Hand-over after the visit to the water boards' purchasing group

The boards inspect embankments, spillways and culvert mouths, and no longer want people on wet stone. They need a radio-controlled, electric, rubber-tracked chassis: a bare machine with a closed body and a flat deck, to which each board bolts its own scanner, mast or sampler. They buy through one framework tender, 200 machines a year, and score price, spare parts and repair in their own depots.

What they ask:
- Carry 100 kg on the deck. Own mass 100 kg, for their van ramps.
- With that load, climb and hold on a 25-degree bank, mount a 150 mm kerb, turn on the spot and reach 2 km/h.
- Ride softly over loose stone. Rigid machines shook their scanners out of adjustment.
- 90 mm clear under the body, standing empty.
- Fit on one Euro pallet, 800 x 1,200 mm, with nothing overhanging.
- Work 90 minutes at a mean draw of 800 W, on 48 V to suit their chargers.
- Air from -20 to 55 °C, rain, mud and washing with a hose.
- If the remote's stop is pressed or the radio is lost, it must stop and stay put, also on the bank.
- Run on the track they already stock: 150 mm wide, 59 mm pitch, 36 links, with two rows of guide teeth 18 mm high, lying 20 to 49 mm from its middle. Depot fitters must be able to change it with hand tools.

The tender's ceiling is 9,500 euros, so we need a factory cost under 6,500.

We are a sheet-metal and machine shop. There is no money for moulds or press tools, and our welders are qualified on steel only.

# The design

## What the bank and the kerb ask of each track

My running sum of the parts gives just under 117 kg, so I load everything with 217 kg.

- **Bank:** 217 x 9.81 x sin 25° = 900 N, plus about 190 N of rolling drag. Half of that, at the sprocket's 65.7 mm pitch radius, is 36 N m a side.
- **Turning on the spot:** with grip of 0.7 and 505 mm between the first and last ground wheels, each track needs about 350 N, and 105 N for rolling drag: 30 N m.
- **Kerb edge:** one side's whole weight, 1,064 N, may stand on its front ground wheel. This sizes the frame.

## Getting two drives into 800 mm

Two motors, one per track, give the turn on the spot. The hull is 340 mm wide and each track's middle lies 265 mm out. The outermost studs, on the chain covers, make 776 mm.

| Choice | Taken | Alternative | Why it loses |
|---|---|---|---|
| Motor position | lengthwise, right-angle gearbox | across the hull, end to end | motor, brake and encoder are 191 mm long; two need 382, and 336 is free |
| Sprocket drive | chain down to a low rear sprocket | sprocket on the gearbox shaft | the case reaches 60 mm below an axis 110 mm up: 50 mm of clearance, not 90 |
| Gearing | helical-hypoid, 92 % | worm, about 75 % | of some 650 W passing through, it leaves 160 W in a closed hull, not 52 |
| Hull | welded steel | welded aluminium | lighter, but outside our welders' qualification and the cost aim |
| Wheels | turned nylon | moulded nylon | four moulds for 800 to 1,600 wheels a year of each kind |

## Torque from motor to belt

- **Speed:** 3,000 rpm / 30 = 100 rpm. Seven teeth x 59 mm makes 41 m/min, or 2.5 km/h.
- **Torque:** the motor could steadily give 2.4 x 30 x 0.92 = 66 N m. The driver's current limits hold it to 53 lasting and 130 peak, against 36 needed.
- **Holding:** the spring brake gives 3.2 x 30 = 96 N m.
- **Chain:** 130 N m on a 34.6 mm radius is 3.8 kN, about a fifth of an 08B chain's breaking load.
- **Sprocket axle:** 25 mm at its outer bearing, where bending of 99 MPa and shear of 42 MPa combine to 123 MPa. Even trebled by the notches of shoulder and keyseat, that is 370 MPa; quenched and tempered 42CrMo4 bears some 500 in reversed bending.
- **Outer sprocket bearing:** about 6.5 kN at peak torque, against a static rating of 6.55 for a 6005. This is the tightest point of the drive. It leaves nothing for blows, so a larger bearing or a lower peak current must be settled before release.

The rear arm swings about the drive shaft's own axis, so the chain's length stays constant. Eccentric bearing caps take up its wear.

## Softness over stone, with a tight belt

Each side has two bell-crank arms, 128 mm long. Each carries a rocking bogie with two 80 mm road wheels and works a level 33 N/mm shock, which gives the bogie 28 to 30 mm of lift from the empty stance. The rear arm has its own 43 N/mm shock. A screw head inside the arm's cross tube stops its droop, so the belt's pull never hangs on the shock.

Road wheels 35 mm wide run in the 40 mm lane between the guide teeth. The front wheels are pairs of discs outside the teeth, 2 mm clear of them.

A moving rear arm takes up to 15 mm of belt. The idler therefore rides on a sprung slide: 10 mm of travel gives 18 mm of belt. Wear is separate, and a screw lifts the carrier roller for it.

## Hanging the tracks on a 2 mm wall

Each track frame is two 5 mm plates, clamped by M16 screws to two 25 mm shafts that run right through the hull. With the kerb load on the front wheel, the front shaft takes 1,064 x 358/228 = 1,671 N, 95 mm outside the wall. That is 159 N m, or 103 MPa in S355. The shaft's slope would bend the thin wall at the weld, so a 5 mm gusset ties each end to the floor. A 10 mm plate backs the wall at each drive.

## A closed hull that must lose its heat

Hose washing rules out cooling vents; one membrane breather evens out the pressure. At 800 W about 210 W stays inside. The hull has nearly 1 m² of skin and sheds some 11 W/K, so I expect a mean rise of 17 K after 90 minutes: 72 °C inside in air of 55. I therefore buy cells allowed 75 °C and a driver allowed 85 °C at its base. The driver sits on the floor on thermal paste, and the pack in the nose, away from the motors.

The pack holds 48 x 30 = 1,440 Wh, against 1,200 needed. A stop board keeps the contactor closed and both brakes released only while all is well; the stop channel also goes straight to the driver. Every cable stays inside the hull and none crosses a moving joint. A comb grips eight of them at mid-run.

## Pieces for a shop without tooling

| Pieces | Material | Process | What it asks |
|---|---|---|---|
| Hull wrap and sides | S235, 2 mm | laser, brake, weld | one bend radius |
| Drive plates, lugs, gussets | S235, 5 and 10 mm | laser, weld | flat outlines; drive plates also bored and tapped |
| Lid, rim, frame, arm and bogie plates | S355 | laser | flat outlines; lid countersunk, rim tapped, rear arm plates bored and tapped |
| Side plates | S355, 2 mm | laser, brake | one folded edge |
| Cross shafts, deck bushes | S355 | turned, tapped | plain bar |
| Pivot housings | C45, nickel-plated | turned, drilled | round about one axis |
| Drive shafts, axles | 42CrMo4 | turned, keyseats milled | stock bearing seats |
| Swing-arm journals | stainless 420, hardened | turned | plain sleeves |
| Wheels, sprocket discs | PA6 | turned, pockets milled | solid discs |
| Sliders, tension guides, bearing caps | 7075-T6 | milled or turned | open pockets |
| Spacers | 11SMnPb30 | turned | plain rings |
| Battery tray, strap, equipment plate, sunshade | 5052-H32 | laser, brake | simple folds; sunshade flat |
| Lid gasket, battery pads, pack foam | closed-cell foam | cut with a knife | flat sheet |

Tracks, shocks, chains, gearmotors, bearings, bushes and most electrics are bought in.

## Building it, and changing a track

Weld the hull with its shafts and backing plates, fit the clinch studs, then coat it. Fit the tensioners, driver, gearmotors, pivot housings and equipment plate. Hang the rear arms. Build each track frame aside and screw it on. Then come the tracks, shock bolts, stop screws, chains and guards, and last the battery in its foam, the lid with its welded bushes, and the sunshade.

To change a track, the fitter takes off the side plate, chain cover, chain, chain wheels and the cover's back, which hides the stop screw. Then he frees the rear arm, lowers the roller and takes off the outer idler disc. The belt now has over 100 mm of slack and is worked off sideways, one end first.

## Verdicts

- **Payload 100 kg:** met at rest when spread over four feet or more. An even load would bring the 3 mm lid to 40 MPa and about 1.4 mm of sag over its 324 mm span, but the sunshade covers the lid and must itself carry nothing. Concentrated loads need feet near the rim, so eight closed M8 bushes are welded into the lid, 30 mm inside its screws. They spare the boards drilling above the pack and sealing the holes. Equipment stands there on feet over 20 mm high, through the sunshade. On four feet, each brings 245 N; a strip of lid 80 mm wide, between screws 221 mm apart, then bears 245 x 221 / 4 / 120 = 113 MPa, against 355 for S355. Blows, a mast's leverage and fatigue at the bushes' welds are still to be worked out.
- **Own mass 100 kg:** missed; estimated just under 117 kg, even with windows cut in the frame plates. No cheap change sheds 17 kg, so the boards must say whether their ramps bear this plus what the changes below add.
- **25-degree bank:** torque met, 36 against 53 N m, and brake, 96 against 30; grip, at least tan 25° = 0.47, and stability to be tested, once the load's greatest height is worked out.
- **150 mm kerb:** to be tested. The idler's axle stands 190 mm up, so the edge meets the belt below it.
- **Turning on the spot:** torque met, 30 against 53 N m.
- **2 km/h:** met, 2.5.
- **Soft ride:** missed at the front, to be tested behind. The lower front wheels are unsprung, so the first blow reaches the hull, and I expect the full payload to take up about half of the rear bogies' lift. The lower wheels must be sprung too, rising rearward to clear the idler, whose slide must reach further forward to take up the belt they free. Travel and mass are still to be worked out.
- **90 mm clearance:** met, 106 at the nose and 129 at the tail; the rear shocks' lower eyes, behind the hull, hang 99 mm up, and the lower wheels' inner axle nuts, beside it, about 74.
- **Euro pallet:** met, 776 mm by about 990, and about 1,000 long at full suspension travel.
- **90 minutes at 800 W:** met when new, 1,440 Wh against 1,200; to be tested at -20 °C. At 80 % of capacity, the usual end of a pack's life, 1,152 Wh falls short, so a larger pack must be worked out. The boards must say whether their chargers suit a lithium pack.
- **55 °C:** to be tested, and in shade only. Full sun counts for about 13 K. That makes 72 + 13 = 85 °C, 10 above the cells' limit, so hull and lid are painted white, and a 2 mm aluminium sunshade stands 18 mm above the lid, open only round the deck's fixings. The slopes of nose and tail have the paint alone. The sunshade also hinders the lid, a quarter of the skin, in shedding heat: if half the lid's share is lost, the hull sheds 11 x 7/8 = 9.6 W/K and ends some 2 K warmer, at 74 °C even without sun. Then even 1 K left over would bring the cells to their limit, so the pack, which makes little heat itself, wears 6 mm of foam against the hull's warmer air, on all but its foot and under its strap; a full run in sun at 55 °C must still show the cells below 75, or the slopes need shading too. Only pack and driver have a heat rating so far; the motors and all other electrics must be chosen for the same air.
- **Hose washing:** to be tested. Across each end two screws press the lid's gasket, which is 20 mm wide there; without them nothing would hold the lid down between its corners.
- **Stop and hold:** missed. Stopping is provided by two paths from the one receiver, but the brakes by the stop board alone. For whoever stands beside the machine without the remote, a stop button on the tail cuts the 24 V to brakes and contactor. An industrial radio's two stop relays must do the same without the board, at a higher price; the receiver's size, place and wiring are still to be worked out, and then all of it is to be tested. The model that follows has neither this radio nor the sprung lower wheels, and must not be released without them.
- **Stocked track, hand tools:** the track fits; changing it is to be tested. Teeth 18 mm high need 2π x 18 = 113 mm of slack to clear every wheel at once, slightly more than there is. So the fitter must first take off the outer idler disc, held by one nut: that spares over a quarter of the lift.
- **Factory cost under 6,500 euros:** not costed. The steel hull, turned wheels and stock drive parts serve it. It must be costed for 200 a year, changes included, before we tender.
- **Spares and depot repair:** not shown; a priced parts list and repair times have yet to be drawn up for the tender.

Two more weak spots. The welds round the cross shafts may crack with time on rough ground, which is still to be tested, so depots should inspect them; their fatigue life must be calculated before any machine is delivered. With the roller fully raised for a worn track, the belt stands about 16 mm above the lid, only 4 mm below equipment on 20 mm feet, so wide equipment needs taller ones.

design.py (build123d, millimetres) builds the pieces and their assembly, and ends with product, the parts list, where each made piece names the folder of its shop programs. Its other words: bodies: what moves as one, the first standing still; joins: how the copies of a body hold; joints: a tree, each at 0 in the pose drawn; stops: copies that meet at the end of a range; loops: pins that close a linkage; couples: gears, screws, belts and cables; rolls: how it runs on the floor; springs: their two ends; cables: drawn only; order: each copy with the way it comes from, and how far; show: about six seconds of the product at work; along: threaded on before the wire is fixed; carries: the load of its use; yearly: how many are made in a year; spec: the ratings, loads, sizes and flows of such a product; drives: what moves each axis; tools: tool points with their payload. Part 1 of 4:

FILE: design.py
"""Electric rubber-tracked robot chassis: a welded hull between two sprung tracks, each with its own gearmotor.

Places are given in the hull's frame: x to the robot's left, y to the rear, z up. The running gear is given for the
left side, with x measured outward, and is repeated on the right.
"""

import math
from collections import defaultdict

from build123d import *


# ---- Stock
THIN, PLATE, HEAVY = 2, 5, 10
BEND_R = 2
CLEAR = {3: 3.4, 4: 4.5, 5: 5.5, 6: 6.6, 8: 9, 12: 12.5, 16: 16.5}
CLOSE_8 = 8.4  # ISO 273, fine
WASHER = {5: 1, 8: 1.6, 16: 3}
LEAD_IN, END_HOLE = 0.5, 18  # chamfers; the M8 hole in a shaft's end
PLAY = 0.2  # end play of a pivot, each side
SLIP, SLIDE_ON = 0.2, 0.03  # a sleeve over its bolt; a keyed hub over its shaft

# ---- Hull and lid
HULL_X = 170
WALL_X = HULL_X - THIN
NOSE_Y, TAIL_Y, BELLY_Z, DECK_Z = -430, 278, 128, 345
FLOOR_Z = BELLY_Z + THIN
HULL_PROFILE = [(NOSE_Y, DECK_Z), (NOSE_Y, 286), (-322, BELLY_Z), (330, BELLY_Z), (381, 284), (TAIL_Y, DECK_Z)]
RIM_W, RIM_Z = 20, DECK_Z - PLATE
GASKET_T, GASKET_FITTED, GASKET_END_W, LID_SPACER_D = 5, 3.5, RIM_W, 8  # foam
SEAL_T, SEAL_FITTED = 1, 0.8  # the fittings' flat rubber seals
LID_X, LID_BOW, LID_T, LID_Z, COUNTERSINK = 172, 45, 3, DECK_Z + GASKET_FITTED, 9.2
LID_SCREWS = [(side * 162, -405 + 221 * k) for side in (-1, 1) for k in range(4)]
LID_SCREWS += [(side * 54, y) for side in (-1, 1) for y in (NOSE_Y + RIM_W / 2, TAIL_Y - RIM_W / 2)]  # across the ends
DECK_BUSH_D, DECK_BUSH_L, DECK_THREAD, DECK_OPENING = 16, 16, 12, 40  # the opening in the sunshade takes a foot
SHADE_BUSHES, DECK_BUSHES = ([(side * 132, -376 + 100 * k) for side in (-1, 1) for k in row] for row in ((0, 3, 6), (1, 2, 4, 5)))
PANEL_DOWN = 58  # the row of fittings, down the sloping tail panel
METER_X, METER_WINDOW, METER_BEZEL = 88, (45, 25), (50, 28)
SOCKET_X, SOCKET_SCREWS, ISOLATOR_SCREWS, PANEL_HOLE = -90, 35, 41, 22
BUTTON_AT, BUTTON_D, BUTTON_DEPTH = (-46, 10), 16, 28  # the stop button sits below the row, where the lid's edge leaves room for a hand
WALL_FITTINGS, FITTING_D = {"Antenna": (340, 280), "Breather": (298, 300)}, 12  # high on the right wall's tail, outside the track's loop
NOSE_DOWN = 2  # degrees, as it stands unladen

# ---- Track: 150 x 59, with two rows of guide teeth
TRACK_X, TRACK_W, BELT_T, TRACK_PITCH, TRACK_LINKS, CORD_DEPTH = 265, 150, 11, 59, 36, 3.5
EDGE_T, EDGE_W = 7, 10  # the belt thins toward each edge
RIB_H, RIB_FOOT, RIB_TOP, RIB_RAMP = 13, 16, 8, 19
BLOCK_H, BLOCK_W, BLOCK_L = 14, 27, 27
GUIDE_H, GUIDE_FOOT, GUIDE_TOP, GUIDE_IN, GUIDE_OUT = 18, 24, 12, 20, 49
FIRST_RIB_Y = -319
TRACK_IN, TRACK_OUT = TRACK_X - TRACK_W / 2, TRACK_X + TRACK_W / 2

# ---- Wheels, as (y, z) and diameter
IDLER, IDLER_D, IDLER_DISH = (-388, 214), 140, 104
LOWER, LOWER_D, LOWER_DISH = (-296, 105), 118, 82
CARRIER, CARRIER_D = (79, 286), 64
ROAD_D, WHEEL_W, DISH_DEPTH, DISH_R, WHEEL_HUB_D = 80, 24, 5, 4, 50
ROAD_W = 2 * GUIDE_IN - 5  # fills the lane between the guide teeth
B6201, B6003, B6005 = (12, 32, 10), (17, 35, 10), (25, 47, 12)  # bore, outside, width
NYLON_PRESS, BUSH_PRESS = 0.08, 0.04  # interference of a bearing in its wheel; of a bush or seal in its bore
DISC_X = TRACK_W / 2 - WHEEL_W  # from the track's middle to a disc's inner face
AXLE_L, AXLE_THREAD = 180, 19

# ---- The idler rides on a sprung slider, which keeps the track taut and gives the length that the rear arm takes
RECOIL_ANGLE, RECOIL_RANGE = -18, (-3, 10)  # the slide points rearward, halving the belt's bend: 1 mm of it gives 1.8 of belt
SLIDER_FRONT, SLIDER_BACK, SLIDER_H, TONGUE_H, SLIDER_PLAY, SLIDER_THREAD = 13, 32, 36, 20, 0.3, 22
RECOIL_ROD_D, RECOIL_ROD_L = 20, 94
RECOIL_SPRING = dict(fitted=80, wire=7, coils=7, coil_d=28)  # 159 N/mm, 84 free: 640 N here, which is 350 N in the belt; 2230 N right back

# ---- Track frame, swing arms and bogies; widths are from the track's middle
CROSS_SHAFTS, CROSS_D = [(-166, 163), (62, 180)], 25  # the rear one stands clear of the second road wheel at full bump
FRAME_SCREW_D, CROSS_THREAD = 16, 38
GUSSET_L, GUSSET_CORNER = 34, 3  # under each end of a cross shaft
FRAME_IN = 29
FRAME_OUT = FRAME_IN + PLATE
ARM_IN, ARM_L, ARM_W, CRANK_L, CRANK_ANGLE = 19, 128, 31, 66, 122
ARM_FINGER = (46, 34)  # stops the bogie
ARM_HUB_D, PIVOT_BUSH = 30, (20, 23, 16.5, 30, 1.5)  # bush: bore, outside, length, flange, its thickness
ARM_HUB_L, JOURNAL_D = 2 * (FRAME_IN - PLAY - PIVOT_BUSH[4]), PIVOT_BUSH[0] - 0.06
BOGIE_BASE, BOGIE_RISE, BOGIE_BOSS = 100, 28, 13
SHOCK_ANCHORS = [(-313, 233), (-71, 241)]
BOGIE_SHOCK = dict(longest=150, stroke=25, wire=5.5, coils=8.5)  # 33 N/mm: about 410 N as it stands, 960 N shut
REAR_SHOCK = dict(longest=90, stroke=12, wire=5, coils=4.5)  # 43 N/mm: 470 N as it stands
REAR_SHOCK_L = REAR_SHOCK["longest"] - 1  # the arm meets its stop first, so the shock is never pulled
EYE_D, EYE_BORE, EYE_W, SEAT_D, SEAT_FROM, SEAT_T, COIL_D = 20, 12, 14, 40, 14, 4, 32

# ---- Side plate
STANDOFF_L, SIDE_FLANGE = 45, 14
SIDE_X = TRACK_X + FRAME_OUT + STANDOFF_L
SIDE_STUDS = [(-121, 175), (184, 203), (184, 165)]
BUFFER_AT, BUFFER_D, BUFFER_THREAD = (-280, 213), 20, 13  # backs the plate's free front end
SIDE_TOP = [(29, 293), (-330, 277)]
SIDE_OUTLINE = [(-330, 150), (-290, 133), (-189, 129), (-188, 115), (-150, 114), (-146, 125), (21, 117), (23, 107),
                (59, 106), (63, 115), (242, 108), (242, 211), (123, 277)]
NOTCH, NOTCH_R = (76, 277), 47
CHEVRONS, CHEVRON_H, CHEVRON_SWEEP = [(27, 7), (-5, 12), (-46, 18)], 36, 14  # tip's y, width
CHEVRON_Z, BRANCH_Z = 199, 240  # at y = 0; both rows run level with the ground
BRANCHES, BRANCH_W = [(-114, 19), (-153, 16), (-186, 14), (-216, 12)], 3  # y, length of an arm
SIGHT_HOLE, SIGHT_HOLE_D = (-70, 243), 18
ROSETTE, SMALL_HOLE = (-166, 163), (50, 163)

# ---- Rear arm and chain drive
PIVOT, ARM_DROOP = (256, 192), 28
CHAIN_PITCH, CHAIN_TEETH, CHAIN_LINKS, CHAIN_ROLLER = 12.7, 17, 46, 8.5  # ISO 606 08B-1
CHAIN_RUN = (CHAIN_LINKS - CHAIN_TEETH) / 2  # pitches from wheel to wheel
REAR_ARM_L = CHAIN_RUN * CHAIN_PITCH - 0.15  # just short, so that a new chain has slack
CHAIN_R = CHAIN_PITCH / 2 / math.sin(math.pi / CHAIN_TEETH)
REAR_ARM_IN, REAR_ARM_R, REAR_ARM_W, PIVOT_BOSS_R = 52, 44, 48, 40
REAR_ARM_OUT = REAR_ARM_IN + HEAVY
REAR_BUSH, THRUST_WASHER = (55, 60, 12.5, 70, 2.5), (55, 68, 1)
REAR_TUBE_ALONG, REAR_TUBE_D, REAR_TUBE_BORE, REAR_TUBE_SPIGOT = 64, 40, 30, 34  # ties the two plates, behind the pivot and under the teeth
STOP_POST_D, STOP_HEAD_D, STOP_GAP, STOP_THREAD = 22, 18, 1.5, 28  # a screw's head in that tube's bore stops the arm's droop
CAP_D, CAP_T, CAP_CIRCLE, CAP_BOSS_D, CAP_BOSS_FOOT = 76, 6, 66, 16, 4
OUTER_CAP_T = 4  # leaves a spanner room under the chain wheel's hub
# Each cap holds its bearing off centre: turning both in their slots takes up to 6 mm of chain, 1 % of its length
CAP_SPIGOT_D, CAP_ECCENTRIC, CAP_HOLES, CAP_FLOAT, CAP_RELIEF = 56, 1.5, 8, 0.4, 1.2
CAP_ALONG = REAR_ARM_L + CAP_ECCENTRIC
SPROCKET_BEARING_IN = REAR_ARM_OUT - B6005[2]
SHAFT_D, SHAFT_BODY_D, KEY_W, KEY_H, KEY_DEEP, HUB_KEYWAY = 25, 30, 8, 7, 4, 3.3  # DIN 6885
SEAT_K5, HUB_KEY_W = SHAFT_D + 0.01, KEY_W + 0.04
CHAIN_WHEEL_X, CHAIN_WHEEL_L, CHAIN_HUB_D, CHAIN_TOOTH_W, SPACER_D = 337, 28, 52, 7.2, 32
FLANGE_D, FLANGE_T, FLANGE_CIRCLE, PILOT_D, PILOT_L = 100, 9, 85, 70, 8  # to the 050 gearbox
DRIVE_POST_Y, DRIVE_POST_W = -23, 30  # from the pivot, clear of the lid's screw
CLIP_25, CLIP_55 = (23.9, 1.3), (52, 2.15)  # DIN 471 grooves: diameter, width
HOUSING_BORE, HOUSING_END_X, HOUSING_BEARINGS_X = 33, 336, (168, 319)
# The taut top run passes 47.6 from the pivot, and its teeth 29.6: they clear the housing's waist by 8.6, and by 5.9 with the tensioner down.
WAIST_D, WAIST_HALF, NECK_D = 42, 45, 66
SHAFT_SEAL, SHOULDER_D = (30, 42, 7), 42  # ISO 6194
SEAL_X = HOUSING_BEARINGS_X[0] + B6005[2] + 1
DRIVE_SHAFT_X, GEARBOX_KEY_L, HUB_KEY_L, CHAIN_KEY_L = 72, 50, 50, 25
SEAL_LAND, BEARING_COLLAR = 12, 7  # the drive shaft is waisted between these two
SPROCKET_TEETH, SPROCKET_D, SPROCKET_CIRCLE, SPROCKET_SPIGOT = 7, 124, 60, 42
POCKET_ROOT, POCKET_DEEP, POCKET_W, POCKET_FLARE, POCKET_R = 42.5, 24, 14, 11, 4.5  # round a guide tooth
SPROCKET_X = (10, GUIDE_IN - 1, 38)  # from the track's middle: the disc's back, its guide rim, its face
SPROCKET_SCREWS = [-22.5 + 90 * k for k in range(4)]  # degrees; the two discs lie back to back, so their screws alternate round the hub
COVER_R, COVER_HOLE_D, COVER_DEPTH, COVER_STUDS = 50, 34, 27, 28  # the skirt, like the tension guide, stands 5 from the belt's edge
COVER_X = TRACK_X + REAR_ARM_OUT + STANDOFF_L
COVER_SPACER_L, COVER_BACK_HOLE = 18, 60
COVER_STANDOFF_L = STANDOFF_L - COVER_SPACER_L - THIN
REAR_SHOCK_X, REAR_SHOCK_LEAN = 174, 34  # degrees forward of upright
LUG_X = REAR_SHOCK_X - EYE_W / 2 - PLAY - HEAVY

# ---- Tensioner: a screw lifts the carrier roller
GUIDE_W, GUIDE_T, GUIDE_TOP_Z, GUIDE_BOTTOM_Z, GUIDE_BRIDGE = 80, 15, 333, 243, 8
GUIDE_SCREWS = [(y, z) for y in (-33, 33) for z in (-35, 35)]  # from the roller's axis
GUIDE_COUNTERBORE, WAVE_WASHER = (10, 5.5), 0.5
GUIDE_CORNER, GUIDE_POCKET_R, SLIDE_THREAD, SLIDE_CLEARANCE = 3, 3.5, 16, 8.5
SLIDE_D, SLIDE_TOP, SLIDE_T, SLIDE_RIB_W, SLIDE_NECK_D, TENSION_SCREW_X = 54, 14, 8, 24, 22, 178
TENSION_RANGE = (-6, GUIDE_TOP_Z - GUIDE_BRIDGE - CARRIER[1] - SLIDE_TOP)  # the 25 mm above a new track take up 13 mm of belt

# ---- Gearmotors and electrics, all inside the hull
GEARBOX_W, GEARBOX_HALF, INPUT_OFFSET, MOTOR_FACE, GEAR_RATIO, GEARBOX_THREAD = 87, 60, 57, 132, 30, 10
HELICAL_RATIO, HELICAL_PINION_R, HELICAL_FACES = 3, 9, (42, 58)  # the first stage; its faces are measured from the motor's flange
HYPOID_OFFSET, CROWN_R, CROWN_BACK = 21, 48, 22  # the second stage
GEARBOX_X = WALL_X - HEAVY - GEARBOX_W / 2
MOTOR_W, MOTOR_L, MOTOR_CIRCLE, BRAKE_L, ENCODER_L = 80, 125, 90, 40, 26
BATTERY, BATTERY_Y, STRAP_W, STRAP_FOOT, PAD_T, PAD_FITTED = (240, 122, 180), -250, 40, 24, 5, 3.4
BATTERY_Z, STRAP_H = FLOOR_Z + THIN + PAD_FITTED, BATTERY[2] + 2 * PAD_FITTED
TRAY_WINDOW, TRAY_WINDOW_PITCH = (240, 32), 76  # one each side of the pad, to save weight
FOAM_T, FOAM_FOOT = 6, 15  # round the pack; front and rear sheets start above the tray's lips
DRIVER, DRIVER_AT = (190, 130, 50), (0, -75)
CONVERTER_AT, FUSE_AT, MODULE_SCREWS = (-130, -100), (130, -100), 84  # their terminals lie ahead of the motors, open from above
EQUIPMENT, EQUIPMENT_Y, EQUIPMENT_LIP_Z = (124, 180), 176, 192
BOARD, BOARD_CORNER, BOARD_AT, BOARD_T, BOARD_LIFT = (96, 70), 3, (0, 142), 1.6, 8
CONTACTOR_AT, CONTACTOR_SCREWS = (22, 216), 54
RECEIVER_AT, RECEIVER_SCREWS = (-38, 215), 54
CONTROL_FUSE_AT, CONTROL_FUSE_SCREWS = (10, 254), 46
# The comb grips the long cables at mid-run; each has its x, its z and its diameter there.
COMB_Z, COMB_T, COMB_SCREWS = (180, 234), 4, [(-36, 186), (36, 186)]
COMB = {"feed": (-46, 212, 2.5), "charge": (-36, 224, 5), "plus": (-17, 224, 6.5), "supply": (-5, 200, 4),
        "radio": (4, 212, 4), "board": (13, 200, 4), "meter": (38, 212, 4), "main": (52, 224, 6.5)}
# Terminals and sockets, each as (x, y, z) on its own unit
BATTERY_PLUG, BATTERY_POLES, BATTERY_CHARGE = (60, 76, 150), 18, (-40, 73, 150)
DRIVER_POWER = {name: (34 * k - 51, -51, 50) for k, name in enumerate(("right", "plus", "minus", "left"))}
DRIVER_SIGNAL = {name: (26 * k - 39, 51, 48) for k, name in enumerate(("right", "radio", "board", "left"))}
CONVERTER_IN, CONVERTER_OUT, FUSE_IN, FUSE_OUT = (0, -24, 32), (0, 24, 32), (0, -22, 30), (0, 22, 30)
CONTACTOR_IN, CONTACTOR_OUT, CONTACTOR_COIL = (-10, 0, 62), (10, 0, 62), (0, -24, 36)
CONTROL_FUSE_IN, CONTROL_FUSE_OUT = (12, 0, 16), (-12, 0, 16)
RECEIVER_PINS, RECEIVER_AERIAL, ANTENNA_STEM = (0, -12, 16), (0, 14, 17), 12
ISOLATOR_POLES, ISOLATOR_DEPTH, METER_DEPTH, SOCKET_DEPTH = 18, 46, 18, 22
MOTOR_PLUG, BRAKE_PLUG, ENCODER_PLUG = (0, 53, 103), (0, 46, 20), (0, 37, 11)
BOARD_PLUGS = {"right": (-28, -27), "supply": (-5, -27), "driver": (13, -27), "left": (28, -27), "radio": (-26, 27), "contactor": (22, 27), "stop": (-8, 27)}
BOARD_PLUG_H = 7


# ---- Sizes that follow from those above
def polar(centre, length, degrees):
    return centre[0] + length * math.cos(math.radians(degrees)), centre[1] + length * math.sin(math.radians(degrees))


def bearing_of(a, b):
    """The direction from a to b, in degrees."""
    return math.degrees(math.atan2(b[1] - a[1], b[0] - a[0]))


def corners(centre, width, length):
    return [(centre[0] + i * width / 2, centre[1] + j * length / 2) for i in (-1, 1) for j in (-1, 1)]


TREAD = BELT_T + BLOCK_H
STANCE = Pos(0, LOWER[0], LOWER_D / 2 + TREAD) * Rot(NOSE_DOWN, 0, 0) * Pos(0, -LOWER[0], -LOWER[1])


def height(point):
    """How far a point (y, z) of the hull's frame lies above the ground."""
    return (STANCE * Pos(0, *point)).position.Z


SPROCKET, CAP, REAR_TUBE = (polar(PIVOT, along, -ARM_DROOP) for along in (REAR_ARM_L, CAP_ALONG, REAR_TUBE_ALONG))
STOP_POST = polar(REAR_TUBE, (REAR_TUBE_BORE - STOP_HEAD_D) / 2, 90 - ARM_DROOP)
STOP_POST_L = TRACK_X - REAR_ARM_OUT - STOP_GAP - WALL_X + HEAVY
RECOIL_SEAT = SLIDER_BACK + RECOIL_SPRING["fitted"]  # from the idler's axle
ARM_ANGLES = [-NOSE_DOWN - math.degrees(math.asin((height(shaft) - TREAD - ROAD_D / 2 - BOGIE_RISE) / ARM_L)) for shaft in CROSS_SHAFTS]
BOGIES = [polar(shaft, ARM_L, angle) for shaft, angle in zip(CROSS_SHAFTS, ARM_ANGLES)]
CRANKS = [polar(shaft, CRANK_L, angle + CRANK_ANGLE) for shaft, angle in zip(CROSS_SHAFTS, ARM_ANGLES)]
ROAD_WHEELS = [[polar(polar(bogie, BOGIE_RISE, -90 - NOSE_DOWN), way * BOGIE_BASE / 2, -NOSE_DOWN) for way in (-1, 1)] for bogie in BOGIES]
BOGIE_SHOCK_L = [math.dist(anchor, crank) for anchor, crank in zip(SHOCK_ANCHORS, CRANKS)]
LUG_EYE = polar(CAP, REAR_SHOCK_L, 90 + REAR_SHOCK_LEAN)
PANEL_SLOPE = bearing_of(HULL_PROFILE[5], HULL_PROFILE[4])
PANEL = Pos(0, *polar(HULL_PROFILE[5], PANEL_DOWN, PANEL_SLOPE)) * Rot(PANEL_SLOPE, 0, 0)
STRAP_STUDS = [(side * (BATTERY[0] / 2 + THIN + STRAP_FOOT / 2 + 2), BATTERY_Y) for side in (-1, 1)]
DRIVER_STUDS = corners(DRIVER_AT, DRIVER[0] - 14, DRIVER[1] - 30)
CONVERTER_STUDS, FUSE_STUDS = ([(x, y + way * MODULE_SCREWS / 2) for way in (-1, 1)] for x, y in (CONVERTER_AT, FUSE_AT))
EQUIPMENT_STUDS = corners((0, EQUIPMENT_Y - 5), EQUIPMENT[0] - 18, EQUIPMENT[1] - 28)  # all under the deck's opening
FLOOR_STUDS = STRAP_STUDS + DRIVER_STUDS + CONVERTER_STUDS + FUSE_STUDS + EQUIPMENT_STUDS
BOARD_HOLES = corners((0, 0), BOARD[0] - 10, BOARD[1] - 10)
BOARD_POSTS = [(BOARD_AT[0] + x, BOARD_AT[1] + y) for x, y in BOARD_HOLES]
RECEIVER_POSTS = [(RECEIVER_AT[0], RECEIVER_AT[1] + way * RECEIVER_SCREWS / 2) for way in (-1, 1)]
CONTROL_FUSE_POSTS = [(CONTROL_FUSE_AT[0] + way * CONTROL_FUSE_SCREWS / 2, CONTROL_FUSE_AT[1]) for way in (-1, 1)]
EQUIPMENT_POSTS = BOARD_POSTS + RECEIVER_POSTS + CONTROL_FUSE_POSTS
EQUIPMENT_FRONT = EQUIPMENT_Y - EQUIPMENT[1] / 2 - THIN
CONTACTOR_STUDS = [(CONTACTOR_AT[0] + way * CONTACTOR_SCREWS / 2, CONTACTOR_AT[1]) for way in (-1, 1)]
SHAFT_END_X = CHAIN_WHEEL_X + CHAIN_WHEEL_L - 0.5
DRIVE_SHAFT_BODY, SPROCKET_AXLE_BODY = (HOUSING_BEARINGS_X[0] + B6005[2], HOUSING_BEARINGS_X[1]), (TRACK_X - SPROCKET_BEARING_IN, TRACK_X + SPROCKET_BEARING_IN)
DRIVE_SHAFT_WAIST = (DRIVE_SHAFT_BODY[0] + SEAL_LAND, DRIVE_SHAFT_BODY[1] - BEARING_COLLAR)
CHAIN_KEY_X = CHAIN_WHEEL_X + CHAIN_WHEEL_L / 2 - 1
CHAIN_X = CHAIN_WHEEL_X + CHAIN_WHEEL_L - CHAIN_TOOTH_W / 2
CIRCLIP_X = TRACK_X + REAR_ARM_OUT + REAR_BUSH[4] + PLAY + THRUST_WASHER[2]
WAIST_SLOPE = (REAR_BUSH[0] - WAIST_D) / 2  # each end of the waist rises to its journal at 45 degrees
GUIDE_FOOT_Z = TENSION_RANGE[0] - SLIDE_D / 2
GUIDE_POCKETS = [(SLIDE_D + 2 * PLAY, SLIDE_T + 2 * PLAY), (SLIDE_RIB_W + 2 * GUIDE_POCKET_R, GUIDE_T)]  # width, depth
ON_FLOOR = (Align.CENTER, Align.CENTER, Align.MIN)
HANGING = (Align.CENTER, Align.CENTER, Align.MAX)
BEHIND = (Align.CENTER, Align.MAX, Align.CENTER)


# ---- The track's path: its inner face is a chain of arcs and straights round the wheels
def rounding(wheel, diameter, radius, toward):
    """The stiff belt's wider bend over a wheel, touching it in that direction."""
    return polar(wheel, diameter / 2 - radius, toward), radius


def bow(a, b, radius):
    """The circle of a run that bows outward between the bends a and b."""
    (p, ra), (q, rb) = a, b
    far, pa, pb = math.dist(p, q), radius - ra, radius - rb
    return polar(p, pa, bearing_of(p, q) + math.degrees(math.acos((pa ** 2 + far ** 2 - pb ** 2) / (2 * pa * far)))), radius


def track_bends():
    """(centre, radius, first angle, last angle) of each bend, from the sprocket over the top to the front and back.
    The stiff belt is drawn as it stands at rest, a little bowed. Under pull its runs are straight, 2124.7 round at the cord."""
    sprocket, crown = (SPROCKET, SPROCKET_D / 2), rounding(CARRIER, CARRIER_D, 150, 80)
    sag = rounding(ROAD_WHEELS[1][1], ROAD_D, 600, -90 - NOSE_DOWN)
    circles = [sprocket, bow(sprocket, crown, 1400), crown, rounding(IDLER, IDLER_D, 130, 125), (IDLER, IDLER_D / 2), (LOWER, LOWER_D / 2), sag]
    leave = [bearing_of(p, q) - math.degrees(math.acos(max(-1, min(1, round((ra - rb) / math.dist(p, q), 9))))) for (p, ra), (q, rb) in zip(circles, circles[1:] + circles[:1])]
    return [(*circle, leave[k - 1], leave[k - 1] + (leave[k] - leave[k - 1]) % 360) for k, circle in enumerate(circles)]


def track_ribs(shift=0.0):
    """For each link, or that part of a pitch past it: its point on the inner face and the direction that points outward there."""
    bends, runs = track_bends(), []
    for (centre, r, first, last), (after, r_after, _, _) in zip(bends, bends[1:] + bends[:1]):
        start, end = polar(centre, r, last), polar(after, r_after, last)
        runs.append((math.radians(last - first) * (r + CORD_DEPTH), lambda t, c=centre, r=r, a=first, b=last: (polar(c, r, a + (b - a) * t), a + (b - a) * t)))
        runs.append((math.dist(start, end), lambda t, p=start, q=end, a=last: (polar(p, math.dist(p, q) * t, a + 90), a)))
    loop = sum(length for length, _ in runs)
    top_run = sum(length for length, _ in runs[:5]) + runs[5][1](0)[0][0] - FIRST_RIB_Y
    ribs = []
    for k in range(TRACK_LINKS):
        along = (top_run + (k + shift) * loop / TRACK_LINKS) % loop
        for length, place in runs:
            if along < length:
                ribs.append(place(along / length))
                break
            along -= length
    return ribs


# The sprocket stands with a pocket round the rearmost guide tooth; its key, and the chain, follow from that.
SPROCKET_TURN = max(track_ribs(), key=lambda rib: rib[0][0])[1] - 90
CHAIN_PHASE = (SPROCKET_TURN + ARM_DROOP) * CHAIN_TEETH / 360 % 1
DRIVE_TURN = SPROCKET_TURN + 180 / CHAIN_TEETH


# ---- Sketches and features that several pieces share
def half_section(*points):
    """The (radius, z) outline of a turned piece."""
    with BuildSketch(Plane.XZ) as section:
        Polygon(*points, align=None)
    return section.sketch


def strip(points, thickness, plane):
    """The edge of a bent sheet: points run along one face, and the sheet lies to their left."""
    with BuildSketch(plane) as edge:
        with BuildLine():
            Polyline(*points)
            offset(amount=thickness, side=Side.LEFT, kind=Kind.INTERSECTION)
        make_face()
        for before, corner, after in zip(points, points[1:], points[2:]):
            turns_left = (bearing_of(corner, after) - bearing_of(before, corner)) % 360 < 180
            on_line, opposite = ((v.X, v.Y, 0) for v in edge.vertices().sort_by_distance((*corner, 0))[:2])
            inner, outer = (opposite, on_line) if turns_left else (on_line, opposite)
            fillet(edge.vertices().sort_by_distance(inner)[0], BEND_R)
            fillet(edge.vertices().sort_by_distance(outer)[0], BEND_R + thickness)
    return edge.sketch


def link(*bosses):
    """The outline that wraps round circles (centre, radius), given anticlockwise."""
    leave = [bearing_of(p, q) - math.degrees(math.acos((ra - rb) / math.dist(p, q))) for (p, ra), (q, rb) in zip(bosses, bosses[1:] + bosses[:1])]
    with BuildSketch() as outline:
        with BuildLine():
            for k, ((centre, r), (after, r_after)) in enumerate(zip(bosses, bosses[1:] + bosses[:1])):
                CenterArc(centre, r, leave[k - 1], (leave[k] - leave[k - 1]) % 360)
                Line(polar(centre, r, leave[k]), polar(after, r_after, leave[k]))
        make_face()
    return outline.sketch


def rims(part, diameter, *levels):
    """The circular edges of that diameter about the z axis, at those levels."""
    return [e for e in part.edges().filter_by(GeomType.CIRCLE)
            if abs(2 * e.radius - diameter) < 0.01 and math.hypot(e.arc_center.X, e.arc_center.Y) < 0.01 and any(abs(e.arc_center.Z - z) < 0.01 for z in levels)]


def ring(bore, outside, length, edge=0.3):
    """A sleeve or spacer, standing on z = 0."""
    with BuildPart() as sleeve:
        Cylinder(outside / 2, length, align=ON_FLOOR)
        Hole(bore / 2)
        if edge:
            chamfer(rims(sleeve, outside, 0, length) + rims(sleeve, bore, 0, length), edge)
    return sleeve.part


def keyseat(diameter, z, length):
    """The outline of a key's seat, at its floor, on the +y side of a shaft along z."""
    with BuildSketch(Plane((0, diameter / 2 - KEY_DEEP, z), x_dir=(0, 0, 1), z_dir=(0, 1, 0))) as seat:
        SlotOverall(length, KEY_W)
    return seat.sketch


def keyed_bore(diameter):
    with BuildSketch() as bore:
        Circle(diameter / 2)
        Rectangle(HUB_KEY_W, diameter / 2 + HUB_KEYWAY, align=(Align.CENTER, Align.MIN))
    return bore.sketch


# ---- Hull
def make_hull_wrap():
    """Nose, floor and tail, bent from one sheet."""
    with BuildPart() as wrap:
        extrude(strip(HULL_PROFILE, THIN, Plane.YZ), amount=WALL_X, both=True)
        with BuildSketch(Plane.XY.offset(BELLY_Z)):
            with Locations(*FLOOR_STUDS):
                Circle(2.5)
        extrude(amount=THIN, mode=Mode.SUBTRACT)
        with BuildSketch(Plane(PANEL)):
            with Locations((METER_X, 0)):
                Rectangle(*METER_WINDOW)
            with Locations(BUTTON_AT):
                Circle(CLEAR[BUTTON_D] / 2)
            for x, pitch in ((0, ISOLATOR_SCREWS), (SOCKET_X, SOCKET_SCREWS)):
                with Locations((x, 0)):
                    Circle(PANEL_HOLE / 2)
                    with GridLocations(pitch, 0, 2, 1):
                        Circle(CLEAR[4] / 2)
        extrude(amount=-THIN, mode=Mode.SUBTRACT)
    return wrap.part


def hull_side(fittings):
    with BuildPart() as side:
        with BuildSketch() as outline:
            Polygon(*HULL_PROFILE, align=None)
            fillet(outline.vertices().filter_by(lambda v: v.Y < DECK_Z - 1), BEND_R + THIN)
            with Locations(*CROSS_SHAFTS):  # the holes lie behind the track
                Circle(CROSS_D / 2 + 0.15, mode=Mode.SUBTRACT)
            with Locations(STOP_POST):
                Circle(STOP_POST_D / 2 + 0.15, mode=Mode.SUBTRACT)
            with Locations(PIVOT):
                Circle(PILOT_D / 2 + 0.5, mode=Mode.SUBTRACT)
                with PolarLocations(FLANGE_CIRCLE / 2, 8):
                    Circle(CLEAR[8] / 2 + 0.25, mode=Mode.SUBTRACT)
            with Locations(CARRIER), Locations(*GUIDE_SCREWS):
                Circle(CLEAR[5] / 2 + 0.25, mode=Mode.SUBTRACT)
            for at in fittings:
                with Locations(at):
                    Circle(CLEAR[FITTING_D] / 2, mode=Mode.SUBTRACT)
        extrude(amount=THIN)
    return side.part


def make_left_hull_side():
    return hull_side([])


def make_right_hull_side():
    return hull_side(WALL_FITTINGS.values())


def deck_frame(width, front, rear, end_w):
    """The band round the hull's opening."""
    with BuildSketch() as band:
        with Locations((0, (front + rear) / 2)):
            Rectangle(width, rear - front)
        with Locations((0, (NOSE_Y + TAIL_Y) / 2)):
            RectangleRounded(2 * (WALL_X - RIM_W), TAIL_Y - NOSE_Y - 2 * end_w, 10, mode=Mode.SUBTRACT)
    return band.sketch


def make_deck_rim():
    """Stiffens the opening and takes the lid's screws"""
    with BuildPart() as rim:
        extrude(deck_frame(2 * WALL_X, NOSE_Y + THIN, polar(HULL_PROFILE[5], THIN, PANEL_SLOPE - 90)[0], RIM_W), amount=PLATE)
        with Locations(*LID_SCREWS):
            Hole(2)
    return rim.part


def make_lid_gasket():
    """Closed-cell EPDM, squeezed by 30 % when the lid sits on its spacers"""
    with BuildPart() as gasket:
        extrude(deck_frame(2 * HULL_X, NOSE_Y, TAIL_Y, GASKET_END_W), amount=GASKET_T)
        with Locations(*LID_SCREWS):
            Hole(LID_SPACER_D / 2)
    return gasket.part


def deck_outline():
    """Shared by the lid and the sunshade over it."""
    with BuildSketch() as outline:
        with BuildLine():
            ThreePointArc((-LID_X, NOSE_Y), (0, NOSE_Y - LID_BOW), (LID_X, NOSE_Y))
            Line((LID_X, NOSE_Y), (LID_X, TAIL_Y))
            ThreePointArc((LID_X, TAIL_Y), (0, TAIL_Y + LID_BOW), (-LID_X, TAIL_Y))
            Line((-LID_X, TAIL_Y), (-LID_X, NOSE_Y))
        make_face()
        fillet(outline.vertices(), 3)
    return outline.sketch


def make_lid():
    with BuildPart() as lid:
        extrude(deck_outline(), amount=LID_T)
        with Locations(*[(x, y, LID_T) for x, y in LID_SCREWS]):
            CounterSinkHole(CLEAR[4] / 2, COUNTERSINK / 2, counter_sink_angle=90)
        with Locations(*(SHADE_BUSHES + DECK_BUSHES)):
            Hole(DECK_BUSH_D / 2 + 0.1)
    return lid.part


def make_deck_bush():
    """M8, closed below and welded into the lid all round, so that no fixing opens the hull. z = 0 is the lid's top"""
    with BuildPart() as bush:
        Cylinder(DECK_BUSH_D / 2, DECK_BUSH_L, align=HANGING)
        with Locations((0, 0, 0)):
            Hole(4, DECK_THREAD)
    return bush.part


def make_sunshade():
    """Keeps the sun off the lid; equipment stands on feet through its openings"""
    with BuildPart() as shade:
        with BuildSketch():
            add(deck_outline())
            for places, diameter in ((SHADE_BUSHES, CLEAR[8]), (DECK_BUSHES, DECK_OPENING)):
                with Locations(*places):
                    Circle(diameter / 2, mode=Mode.SUBTRACT)
        extrude(amount=THIN)
    return shade.part


def make_drive_plate():
    """Welded to wall, floor and rim: centres the gearbox on the pivot housing, and takes the track's pull off the sheet"""
    reach, ear = FLANGE_D / 2 + 5, (STOP_POST[0] - PIVOT[0], STOP_POST[1] - PIVOT[1])
    with BuildPart() as plate:
        with BuildSketch() as outline:
            Circle(reach)
            Rectangle(2 * reach, PIVOT[1] - FLOOR_Z, align=(Align.CENTER, Align.MAX))
            with Locations((DRIVE_POST_Y, 0)):
                Rectangle(DRIVE_POST_W, RIM_Z - PIVOT[1], align=(Align.CENTER, Align.MIN))
            fillet(outline.vertices().filter_by(lambda v: 1 < v.Y < reach), 8)
            with Locations(ear):
                Circle(STOP_POST_D / 2 + 9)
                Circle(STOP_POST_D / 2 + 0.15, mode=Mode.SUBTRACT)
        extrude(amount=HEAVY)
        Hole(PILOT_D / 2)
        with PolarLocations(FLANGE_CIRCLE / 2, 4):
            Hole(4)
        with PolarLocations(FLANGE_CIRCLE / 2, 4, 45):
            Hole(CLEAR[8] / 2)
    return plate.part


def make_stop_post():
    """Welded through wall and drive plate; the rear arm's stop screw goes into its end"""
    with BuildPart() as post:
        Cylinder(STOP_POST_D / 2, STOP_POST_L, align=ON_FLOOR)
        chamfer(rims(post, STOP_POST_D, 0, STOP_POST_L), LEAD_IN)
        with Locations((0, 0, STOP_POST_L)):
            Hole(6, STOP_THREAD)
    return post.part


def make_tension_post():
    """Seal-welded to wall, floor and rim behind the tension guide, whose screws and moment it takes. Origin on the roller's axis"""
    half, top, knee, foot = GUIDE_W / 2 + 2, RIM_Z - CARRIER[1], GUIDE_BOTTOM_Z - CARRIER[1], FLOOR_Z - CARRIER[1]
    with BuildPart() as post:
        with BuildSketch():  # clear of a lid screw above and of the cross shaft below
            Polygon((10 - half, top), (-half, top - 10), (-half, knee), (4, foot + 72), (4, foot), (26, foot), (half, knee), (half, top), align=None)
        extrude(amount=PLATE)
        with Locations(*GUIDE_SCREWS):
            Hole(2.5)
    return post.part


def make_shock_lug():
    """Origin in the eye; the foot follows the slope of the tail."""
    low, high = (Vector(*p) - Vector(*LUG_EYE) for p in HULL_PROFILE[3:5])
    foot = [low + (high - low) * ((z - low.Y) / (high.Y - low.Y)) for z in (-15, 26)]
    with BuildPart() as lug:
        with BuildSketch():
            with BuildLine():
                eye = CenterArc((0, 0), 12, -85, 125)
                Polyline(eye @ 1, foot[1], foot[0], eye @ 0)
            make_face()
            Circle(CLOSE_8 / 2, mode=Mode.SUBTRACT)
        extrude(amount=HEAVY)
    return lug.part


def make_cross_shaft():
    """Runs through the hull; each track frame is clamped to an end of it by a high-tensile M16 screw, which can be renewed"""
    end = TRACK_X - FRAME_OUT
    with BuildPart() as shaft:
        Cylinder(CROSS_D / 2, 2 * end)
        chamfer(rims(shaft, CROSS_D, -end, end), LEAD_IN)
        with Locations(Plane.XY.offset(end), Plane.YX.offset(end)):
            Hole(FRAME_SCREW_D / 2, CROSS_THREAD)
    return shaft.part


def shaft_gusset(shaft):
    """Ties a cross shaft's end to the floor, which takes the track's moment off the thin wall. Its cut corners clear the seams
    whichever way round it goes in. Origin in the middle of its foot"""
    with BuildPart() as gusset:
        with BuildSketch() as outline:
            Rectangle(GUSSET_L, shaft[1] - CROSS_D / 2 - FLOOR_Z, align=(Align.CENTER, Align.MIN))
            chamfer(outline.vertices(), GUSSET_CORNER)
        extrude(amount=PLATE)
    return gusset.part


def make_front_shaft_gusset():
    return shaft_gusset(CROSS_SHAFTS[0])


def make_rear_shaft_gusset():
    return shaft_gusset(CROSS_SHAFTS[1])


# ---- Track frames, swing arms and bogies
def frame_plate(outer):
    """Carries the front wheels, the swing arms and their shocks"""
    front, rear = CROSS_SHAFTS
    with BuildPart() as plate:
        with BuildSketch():
            add(link((polar(IDLER, -6, RECOIL_ANGLE), 24), (LOWER, 17), (front, 23), (SHOCK_ANCHORS[0], 13)))
            add(link((front, 23), (SIDE_STUDS[0], 16), (SHOCK_ANCHORS[1], 13)))
            add(link(((-120, 195), 20), (rear, 17), (SHOCK_ANCHORS[1], 13)))
            with Locations(rear):
                Circle(23)
            if outer:
                add(link((rear, 15), (SIDE_STUDS[2], 11), (SIDE_STUDS[1], 11)))
                add(link(((104, 181), 4), ((160, 183), 11)), mode=Mode.SUBTRACT)
            add(link(((-333, 177), 6), ((-296, 136), 6), ((-299, 194), 6), ((-322, 205), 6)), mode=Mode.SUBTRACT)
            add(link(((-249, 139), 6), ((-207, 163), 13), ((-249, 187), 6)), mode=Mode.SUBTRACT)
            add(link(((-92, 199), 6), ((6, 194), 3), ((-72, 215), 6)), mode=Mode.SUBTRACT)
            for start, end in ((RECOIL_RANGE[0] - SLIDER_FRONT, RECOIL_RANGE[1] + SLIDER_BACK), (RECOIL_SEAT, RECOIL_SEAT + HEAVY + 2 * PLAY)):
                with Locations(Location(polar(IDLER, start, RECOIL_ANGLE), RECOIL_ANGLE)):  # for the slider's tongue and the spring seat's tab
                    Rectangle(end - start, TONGUE_H + 2 * PLAY, align=(Align.MIN, Align.CENTER), mode=Mode.SUBTRACT)
            with Locations(*CROSS_SHAFTS):
                Circle(CLEAR[16] / 2, mode=Mode.SUBTRACT)
            with Locations(LOWER):
                Circle(CLEAR[12] / 2, mode=Mode.SUBTRACT)
            with Locations(*SHOCK_ANCHORS, *(SIDE_STUDS + [BUFFER_AT] if outer else [])):
                Circle(CLOSE_8 / 2, mode=Mode.SUBTRACT)
        extrude(amount=PLATE)
    return plate.part


def make_inner_frame_plate():
    return frame_plate(outer=False)


def make_outer_frame_plate():
    return frame_plate(outer=True)


def make_swing_arm_plate():
    """A bell crank: origin on the cross shaft, the bogie's hub along x, the shock's eye on the short arm"""
    root, hub, eye = (0, 0), (ARM_L, 0), polar((0, 0), CRANK_L, CRANK_ANGLE)
    with BuildPart() as plate:
        with BuildSketch():
            add(link((root, 22), (hub, ARM_W / 2)))
            add(link((root, 22), (eye, 11)))
            add(link((hub, 12), ((ARM_L + ARM_FINGER[0], ARM_FINGER[1]), 8)))
            with Locations(hub):
                Circle(ARM_HUB_D / 2 + 5.5)
            add(link(((36, 0), 11), ((ARM_L - 32, 0), 7)), mode=Mode.SUBTRACT)  # lets mud out from between the two plates
            with Locations(root, hub):
                Circle(ARM_HUB_D / 2 + 0.1, mode=Mode.SUBTRACT)
            with Locations(eye):
                Circle(CLOSE_8 / 2, mode=Mode.SUBTRACT)
        extrude(amount=PLATE)
    return plate.part


def make_swing_arm_hub():
    """Reamed for its two bushes after welding"""
    return ring(PIVOT_BUSH[1], ARM_HUB_D, ARM_HUB_L, LEAD_IN)


def make_bogie_plate():
    """Origin on the pivot; an arch over its two wheel axles."""
    front, rear = (-BOGIE_BASE / 2, -BOGIE_RISE), (BOGIE_BASE / 2, -BOGIE_RISE)
    with BuildPart() as plate:
        with BuildSketch():
            add(link((front, BOGIE_BOSS - 1), (rear, BOGIE_BOSS - 1), ((0, 0), BOGIE_BOSS)))
            with Locations((0, -BOGIE_RISE - 76)):
                Circle(78, mode=Mode.SUBTRACT)
            with Locations(front, rear, (0, 0)):
                Circle(CLEAR[12] / 2, mode=Mode.SUBTRACT)
        extrude(amount=PLATE)
    return plate.part


def make_pivot_sleeve():
    """The swing arm's journal, clamped between the frame plates"""
    return ring(FRAME_SCREW_D + SLIP, JOURNAL_D, 2 * FRAME_IN)


def make_bogie_sleeve():
    """The bogie's journal; it also holds the frame plates apart on the lower wheel's axle"""
    return ring(12 + SLIP, JOURNAL_D, 2 * FRAME_IN)


def make_wheel_spacer():
    return ring(12 + SLIP, 18, FRAME_IN - WHEEL_W / 2)


def make_bogie_spacer():
    return ring(12 + SLIP, 18, FRAME_IN - ROAD_W / 2)


def tongued_section(height):
    """Lies between the frame plates, with a tongue in the slot of each."""
    with BuildSketch() as section:
        Rectangle(2 * (FRAME_IN - SLIDER_PLAY), height)
        Rectangle(2 * FRAME_OUT, TONGUE_H)
    return section.sketch


def make_idler_slider():
    """Origin on the idler's axle, which runs along x; z points along the slide"""
    with BuildPart() as slider:
        with BuildSketch(Plane.XY.offset(-SLIDER_FRONT)):
            add(tongued_section(SLIDER_H))
        extrude(amount=SLIDER_FRONT + SLIDER_BACK)
        with Locations(Plane.YZ):
            Hole((12 + SLIP) / 2)
        with Locations((0, 0, SLIDER_BACK)):
            Hole(6, SLIDER_THREAD)
    return slider.part


def make_recoil_rod():
    """Screwed to the slider: it runs in the spring seat, keeps the axle square and guides the spring"""
    return ring(12 + SLIP, RECOIL_ROD_D, RECOIL_ROD_L, LEAD_IN)


def make_spring_seat():
    """Its tabs are caught in the frame plates"""
    with BuildPart() as seat:
        extrude(tongued_section(SLIDER_H + 4), amount=HEAVY)
        Hole(RECOIL_ROD_D / 2 + 0.25)
    return seat.part


def eye_collar(reach):
    """Half of a shock eye's pin, with the collar that fills the room to the plate at that distance"""
    with BuildPart() as collar:
        Cylinder(8, reach - EYE_W / 2 - PLAY, align=ON_FLOOR)
        Cylinder(EYE_BORE / 2 - 0.03, EYE_W / 2 + PLAY, align=HANGING)
        Hole((8 + SLIP) / 2)
        chamfer(rims(collar, EYE_BORE - 0.06, -EYE_W / 2 - PLAY) + rims(collar, 16, reach - EYE_W / 2 - PLAY), 0.3)
    return collar.part


def make_crank_collar():
    return eye_collar(ARM_IN)


def make_anchor_collar():
    return eye_collar(FRAME_IN)


def make_eye_sleeve():
    """The rear shock's pin"""
    return ring(8 + SLIP, EYE_BORE - 0.06, EYE_W + 2 * PLAY)


# ---- Wheels
def wheel(diameter, bearing, dish=None, tread=WHEEL_W):
    """A nylon disc with a bearing seat in each face; the rib between them still holds it when the nylon swells. z = 0 is its middle."""
    _, outside, width = bearing
    seat, face = outside - NYLON_PRESS, tread / 2
    with BuildPart() as disc:
        Cylinder(diameter / 2, tread)
        Hole(outside / 2 - 2)
        for way in (-1, 1):
            with Locations((0, 0, way * (face - width / 2))):
                Cylinder(seat / 2, width, mode=Mode.SUBTRACT)
        if dish:
            revolve(half_section((WHEEL_HUB_D / 2, face), (WHEEL_HUB_D / 2 + DISH_DEPTH / 2, face - DISH_DEPTH),
                                 (dish / 2 - DISH_DEPTH / 2, face - DISH_DEPTH), (dish / 2, face)), mode=Mode.SUBTRACT)
            fillet(rims(disc, WHEEL_HUB_D + DISH_DEPTH, face - DISH_DEPTH) + rims(disc, dish - DISH_DEPTH, face - DISH_DEPTH), DISH_R)
        fillet(rims(disc, diameter, -face, face), 2)
        chamfer(rims(disc, seat, -face, face), LEAD_IN)
    return disc.part


def make_idler_disc():
    return wheel(IDLER_D, B6201, IDLER_DISH)


def make_lower_disc():
    return wheel(LOWER_D, B6201, LOWER_DISH)


def make_road_wheel():
    return wheel(ROAD_D, B6201, tread=ROAD_W)


def make_carrier_roller():
    return wheel(CARRIER_D, B6003)


def make_bearing_spacer():
    """Between the inner rings of a wheel's two bearings"""
    return ring(12 + SLIP, 18, WHEEL_W - 2 * B6201[2], 0)


def make_road_wheel_spacer():
    """Between the inner rings of a road wheel's two bearings"""
    return ring(12 + SLIP, 18, ROAD_W - 2 * B6201[2], 0)


def make_wheel_axle():
    """M12 at both ends."""
    with BuildPart() as axle:
        Cylinder(B6201[0] / 2, AXLE_L)
        chamfer(axle.edges().filter_by(GeomType.CIRCLE), 1.2)
    return axle.part


# ---- Tensioner
def make_tension_guide():
    """Origin on the wall, on the roller's axis; the slide runs in the pocket at the back."""
    top, bottom = GUIDE_TOP_Z - CARRIER[1], GUIDE_BOTTOM_Z - CARRIER[1]
    with BuildPart() as guide:
        with BuildSketch(), Locations((0, bottom)):
            RectangleRounded(GUIDE_W, top - bottom, GUIDE_CORNER, align=(Align.CENTER, Align.MIN))
        extrude(amount=GUIDE_T)
        for width, depth in GUIDE_POCKETS:
            with BuildSketch(), Locations((0, GUIDE_FOOT_Z)):
                RectangleRounded(width, top - GUIDE_BRIDGE - GUIDE_FOOT_Z, GUIDE_POCKET_R, align=(Align.CENTER, Align.MIN))
            extrude(amount=depth, mode=Mode.SUBTRACT)
        with Locations(*[(y, z, GUIDE_T) for y, z in GUIDE_SCREWS]):
            CounterBoreHole(CLEAR[5] / 2, GUIDE_COUNTERBORE[0] / 2, GUIDE_COUNTERBORE[1])
        with Locations(Plane((0, top, TENSION_SCREW_X - HULL_X), z_dir=(0, 1, 0))):
            Hole(CLOSE_8 / 2)
    return guide.part


def tension_axle_blank():
    """The axle as turned, with a round head."""
    head, shoulder, end = GUIDE_T - PLAY, TRACK_IN - HULL_X, TRACK_OUT - HULL_X - 0.5
    with BuildPart() as blank:
        revolve(half_section((0, PLAY), (SLIDE_D / 2, PLAY), (SLIDE_D / 2, head), (SLIDE_NECK_D / 2, head),
                             (SLIDE_NECK_D / 2, shoulder), (B6003[0] / 2, shoulder), (B6003[0] / 2, end), (0, end)))
        fillet(rims(blank, SLIDE_NECK_D, head), 0.8)
        chamfer(rims(blank, SLIDE_D, PLAY, head) + rims(blank, B6003[0], end), LEAD_IN)
        with Locations((0, 0, end)):
            Hole(4, END_HOLE)
    return blank.part

def make_tension_axle():
    """The carrier roller's axle, with z = 0 on the hull's wall. Its head is a T-slide, whose rib is the tension screw's nut"""
    across = Plane((0, 0, TENSION_SCREW_X - HULL_X), z_dir=(0, -1, 0))
    with BuildPart() as axle:
        add(tension_axle_blank())
        with Locations((0, SLIDE_TOP, 0)):
            Box(SLIDE_D, SLIDE_D, GUIDE_T, align=(Align.CENTER, Align.MIN, Align.MIN), mode=Mode.SUBTRACT)
        with Locations((0, 0, PLAY + SLIDE_T)), GridLocations(SLIDE_RIB_W + SLIDE_D, 0, 2, 1):
            Box(SLIDE_D, SLIDE_D, GUIDE_T, align=ON_FLOOR, mode=Mode.SUBTRACT)
        with Locations(across):
            Hole(4)
        with Locations(across.offset(SLIDE_D / 2)):
            Hole(SLIDE_CLEARANCE / 2, SLIDE_D / 2 + SLIDE_TOP - SLIDE_THREAD)
    return axle.part


def make_roller_tube():
    """Holds the two carrier rollers apart"""
    return ring(B6003[0] + 1, SLIDE_NECK_D, 2 * DISC_X)


def make_roller_spacer():
    """Between the inner rings of a roller's two bearings"""
    return ring(B6003[0] + 1, SLIDE_NECK_D, WHEEL_W - 2 * B6003[2], 0)


# ---- Rear arm and drive
def make_pivot_housing():
    """Carries the drive shaft inside and the rear arm outside, with a waist for the track's teeth. z = 0 is the hull's wall"""
    neck, end, groove = TRACK_X - REAR_ARM_OUT - REAR_BUSH[4] - PLAY - HULL_X, HOUSING_END_X - HULL_X, CIRCLIP_X - HULL_X
    pilot, journal, seat = PILOT_D - 0.04, REAR_BUSH[0] - 0.08, B6005[1]
    inner, outer = HOUSING_BEARINGS_X[0] + B6005[2] + PLAY - HULL_X, HOUSING_BEARINGS_X[1] - HULL_X
    seal, waist = SEAL_X + SHAFT_SEAL[2] - HULL_X, [TRACK_X + k * WAIST_HALF - HULL_X for k in (-1, 1)]
    with BuildPart() as housing:
        revolve(half_section((seat / 2, -PILOT_L), (pilot / 2, -PILOT_L), (pilot / 2, 0), (FLANGE_D / 2, 0), (FLANGE_D / 2, FLANGE_T), (NECK_D / 2, FLANGE_T),
                             (NECK_D / 2, neck), (journal / 2, neck), (journal / 2, waist[0] - WAIST_SLOPE), (WAIST_D / 2, waist[0]), (WAIST_D / 2, waist[1]),
                             (journal / 2, waist[1] + WAIST_SLOPE), (journal / 2, end), (seat / 2, end), (seat / 2, outer), (SHOULDER_D / 2, outer),
                             (SHOULDER_D / 2, outer - 1), (HOUSING_BORE / 2, outer - 1), (HOUSING_BORE / 2, seal), (SHAFT_SEAL[1] / 2, seal), (SHAFT_SEAL[1] / 2, inner), (seat / 2, inner)))
        fillet(rims(housing, WAIST_D, *waist), 4)
        chamfer(rims(housing, pilot, -PILOT_L) + rims(housing, seat, -PILOT_L, end) + rims(housing, journal, end) + rims(housing, FLANGE_D, 0, FLANGE_T), 0.8)
        with Locations((0, 0, groove)):
            add(ring(CLIP_55[0], journal + 1, CLIP_55[1], 0), mode=Mode.SUBTRACT)
        with PolarLocations(FLANGE_CIRCLE / 2, 8):
            Hole(CLEAR[8] / 2)
    return housing.part


def keyed_shaft(start, body, key_x, key_length, key_d):
    """A shaft along z, at its distance from the hull's middle: 25 for its bearings, 30 between them"""
    with BuildPart() as shaft:
        revolve(half_section((0, start), (SEAT_K5 / 2, start), (SEAT_K5 / 2, body[0]), (SHAFT_BODY_D / 2, body[0]), (SHAFT_BODY_D / 2, body[1]),
                             (SEAT_K5 / 2, body[1]), (SEAT_K5 / 2, SHAFT_END_X), (0, SHAFT_END_X)))
        chamfer(rims(shaft, SEAT_K5, start, SHAFT_END_X) + rims(shaft, SHAFT_BODY_D, *body), 0.8)
        extrude(keyseat(key_d, key_x, key_length), amount=KEY_H, mode=Mode.SUBTRACT)
        extrude(keyseat(SHAFT_D, CHAIN_KEY_X, CHAIN_KEY_L), amount=KEY_H, mode=Mode.SUBTRACT)
        with Locations((0, 0, SHAFT_END_X)):
            Hole(4, END_HOLE)
    return shaft.part


def make_drive_shaft():
    (start, end), slope = DRIVE_SHAFT_WAIST, (SHAFT_BODY_D - SHAFT_D) / 2
    with BuildPart() as shaft:
        add(keyed_shaft(DRIVE_SHAFT_X, DRIVE_SHAFT_BODY, GEARBOX_X, GEARBOX_KEY_L, SHAFT_D))
        revolve(half_section((SHAFT_BODY_D / 2, start), (SHAFT_BODY_D / 2, end), (SHAFT_D / 2, end - slope), (SHAFT_D / 2, start + slope)), mode=Mode.SUBTRACT)
        fillet(rims(shaft, SHAFT_D, start + slope, end - slope), 4)
        with Locations((0, 0, HOUSING_BEARINGS_X[0] - CLIP_25[1])):
            add(ring(CLIP_25[0], SHAFT_D + 1, CLIP_25[1], 0), mode=Mode.SUBTRACT)
    return shaft.part


def make_sprocket_axle():
    return keyed_shaft(TRACK_X - REAR_ARM_OUT, SPROCKET_AXLE_BODY, TRACK_X, HUB_KEY_L, SHAFT_BODY_D)


def make_drive_shaft_spacer():
    """Spaces the upper chain wheel from its bearing"""
    return ring(SHAFT_D + 0.05, SPACER_D, CHAIN_WHEEL_X - HOUSING_BEARINGS_X[1] - B6005[2])


def make_chain_wheel_spacer():
    """Spaces the lower chain wheel from its bearing"""
    return ring(SHAFT_D + 0.05, SPACER_D, CHAIN_WHEEL_X - TRACK_X - REAR_ARM_OUT, LEAD_IN)


def make_rear_arm_plate():
    """Origin on the pivot, the bearing cap's seat along x. Both bores are finished through the two plates at once, after welding."""
    cap = (CAP_ALONG, 0)
    with BuildPart() as plate:
        with BuildSketch() as outline:
            Circle(PIVOT_BOSS_R)
            with Locations(cap):
                Circle(REAR_ARM_R)
            Rectangle(CAP_ALONG, REAR_ARM_W, align=(Align.MIN, Align.CENTER))
            fillet(outline.vertices().filter_by(lambda v: abs(abs(v.Y) - REAR_ARM_W / 2) < 0.01), 30)
            with Locations((REAR_TUBE_ALONG, 0)):
                Circle(REAR_TUBE_SPIGOT / 2 + 0.1, mode=Mode.SUBTRACT)
            with Locations((REAR_ARM_L / 2, 0)), GridLocations(0, COVER_STUDS, 1, 2):
                Circle(CLEAR[8] / 2, mode=Mode.SUBTRACT)
        extrude(amount=HEAVY)
        Hole(REAR_BUSH[1] / 2)
        with Locations(cap):
            Hole(CAP_SPIGOT_D / 2)
            with PolarLocations(CAP_CIRCLE / 2, CAP_HOLES):
                Hole(2.5)
    return plate.part


def make_rear_arm_tube():
    """Its shoulders set the plates apart; z = 0 is the track's middle"""
    with BuildPart() as tube:
        Cylinder(REAR_TUBE_D / 2, 2 * REAR_ARM_IN)
        Cylinder(REAR_TUBE_SPIGOT / 2, 2 * REAR_ARM_OUT)
        Hole(REAR_TUBE_BORE / 2)
        chamfer(rims(tube, REAR_TUBE_SPIGOT, -REAR_ARM_OUT, REAR_ARM_OUT), LEAD_IN)
    return tube.part


def bearing_cap(thickness):
    """z = 0 lies on the arm. The spigot turns in the arm's bore, and holds the bearing off centre toward +y."""
    spigot, deep, seat = CAP_SPIGOT_D - 0.05, B6005[2], B6005[1]
    with BuildPart() as cap:
        Cylinder(CAP_D / 2, thickness, align=ON_FLOOR)
        Cylinder(spigot / 2, deep, align=HANGING)
        chamfer(rims(cap, CAP_D, thickness) + rims(cap, spigot, -deep), LEAD_IN)
        with Locations((0, CAP_ECCENTRIC, -deep)):
            Cylinder(seat / 2, deep + CAP_FLOAT, align=ON_FLOOR, mode=Mode.SUBTRACT)
            Cylinder(SHOULDER_D / 2, deep + CAP_RELIEF, align=ON_FLOOR, mode=Mode.SUBTRACT)
            Cone(seat / 2 + LEAD_IN, seat / 2, LEAD_IN, align=ON_FLOOR, mode=Mode.SUBTRACT)
        with BuildSketch():
            for k in range(4):  # each slot reaches from one of the arm's holes to the next
                with BuildLine(mode=Mode.PRIVATE) as arc:
                    CenterArc((0, 0), CAP_CIRCLE / 2, 45 + 90 * k - 180 / CAP_HOLES, 360 / CAP_HOLES)
                SlotArc(arc.line.edge(), CLEAR[5])
        extrude(amount=thickness, mode=Mode.SUBTRACT)
    return cap.part


def make_outer_bearing_cap():
    """The axle passes through it to the chain"""
    with BuildPart() as cap:
        add(bearing_cap(OUTER_CAP_T))
        with Locations((0, CAP_ECCENTRIC)):
            Hole(SPACER_D / 2 + 0.5)
    return cap.part


def make_inner_bearing_cap():
    """Its boss takes the rear shock's lower eye."""
    boss = TRACK_X - REAR_ARM_OUT - REAR_SHOCK_X - EYE_W / 2 - PLAY
    with BuildPart() as cap:
        add(bearing_cap(CAP_T))
        with Locations((0, 0, CAP_T)):
            Cylinder(CAP_BOSS_D / 2, boss - CAP_T, align=ON_FLOOR)
        chamfer(rims(cap, CAP_BOSS_D, CAP_T), CAP_BOSS_FOOT)
        chamfer(rims(cap, CAP_BOSS_D, boss), LEAD_IN)
        Hole(4)
    return cap.part
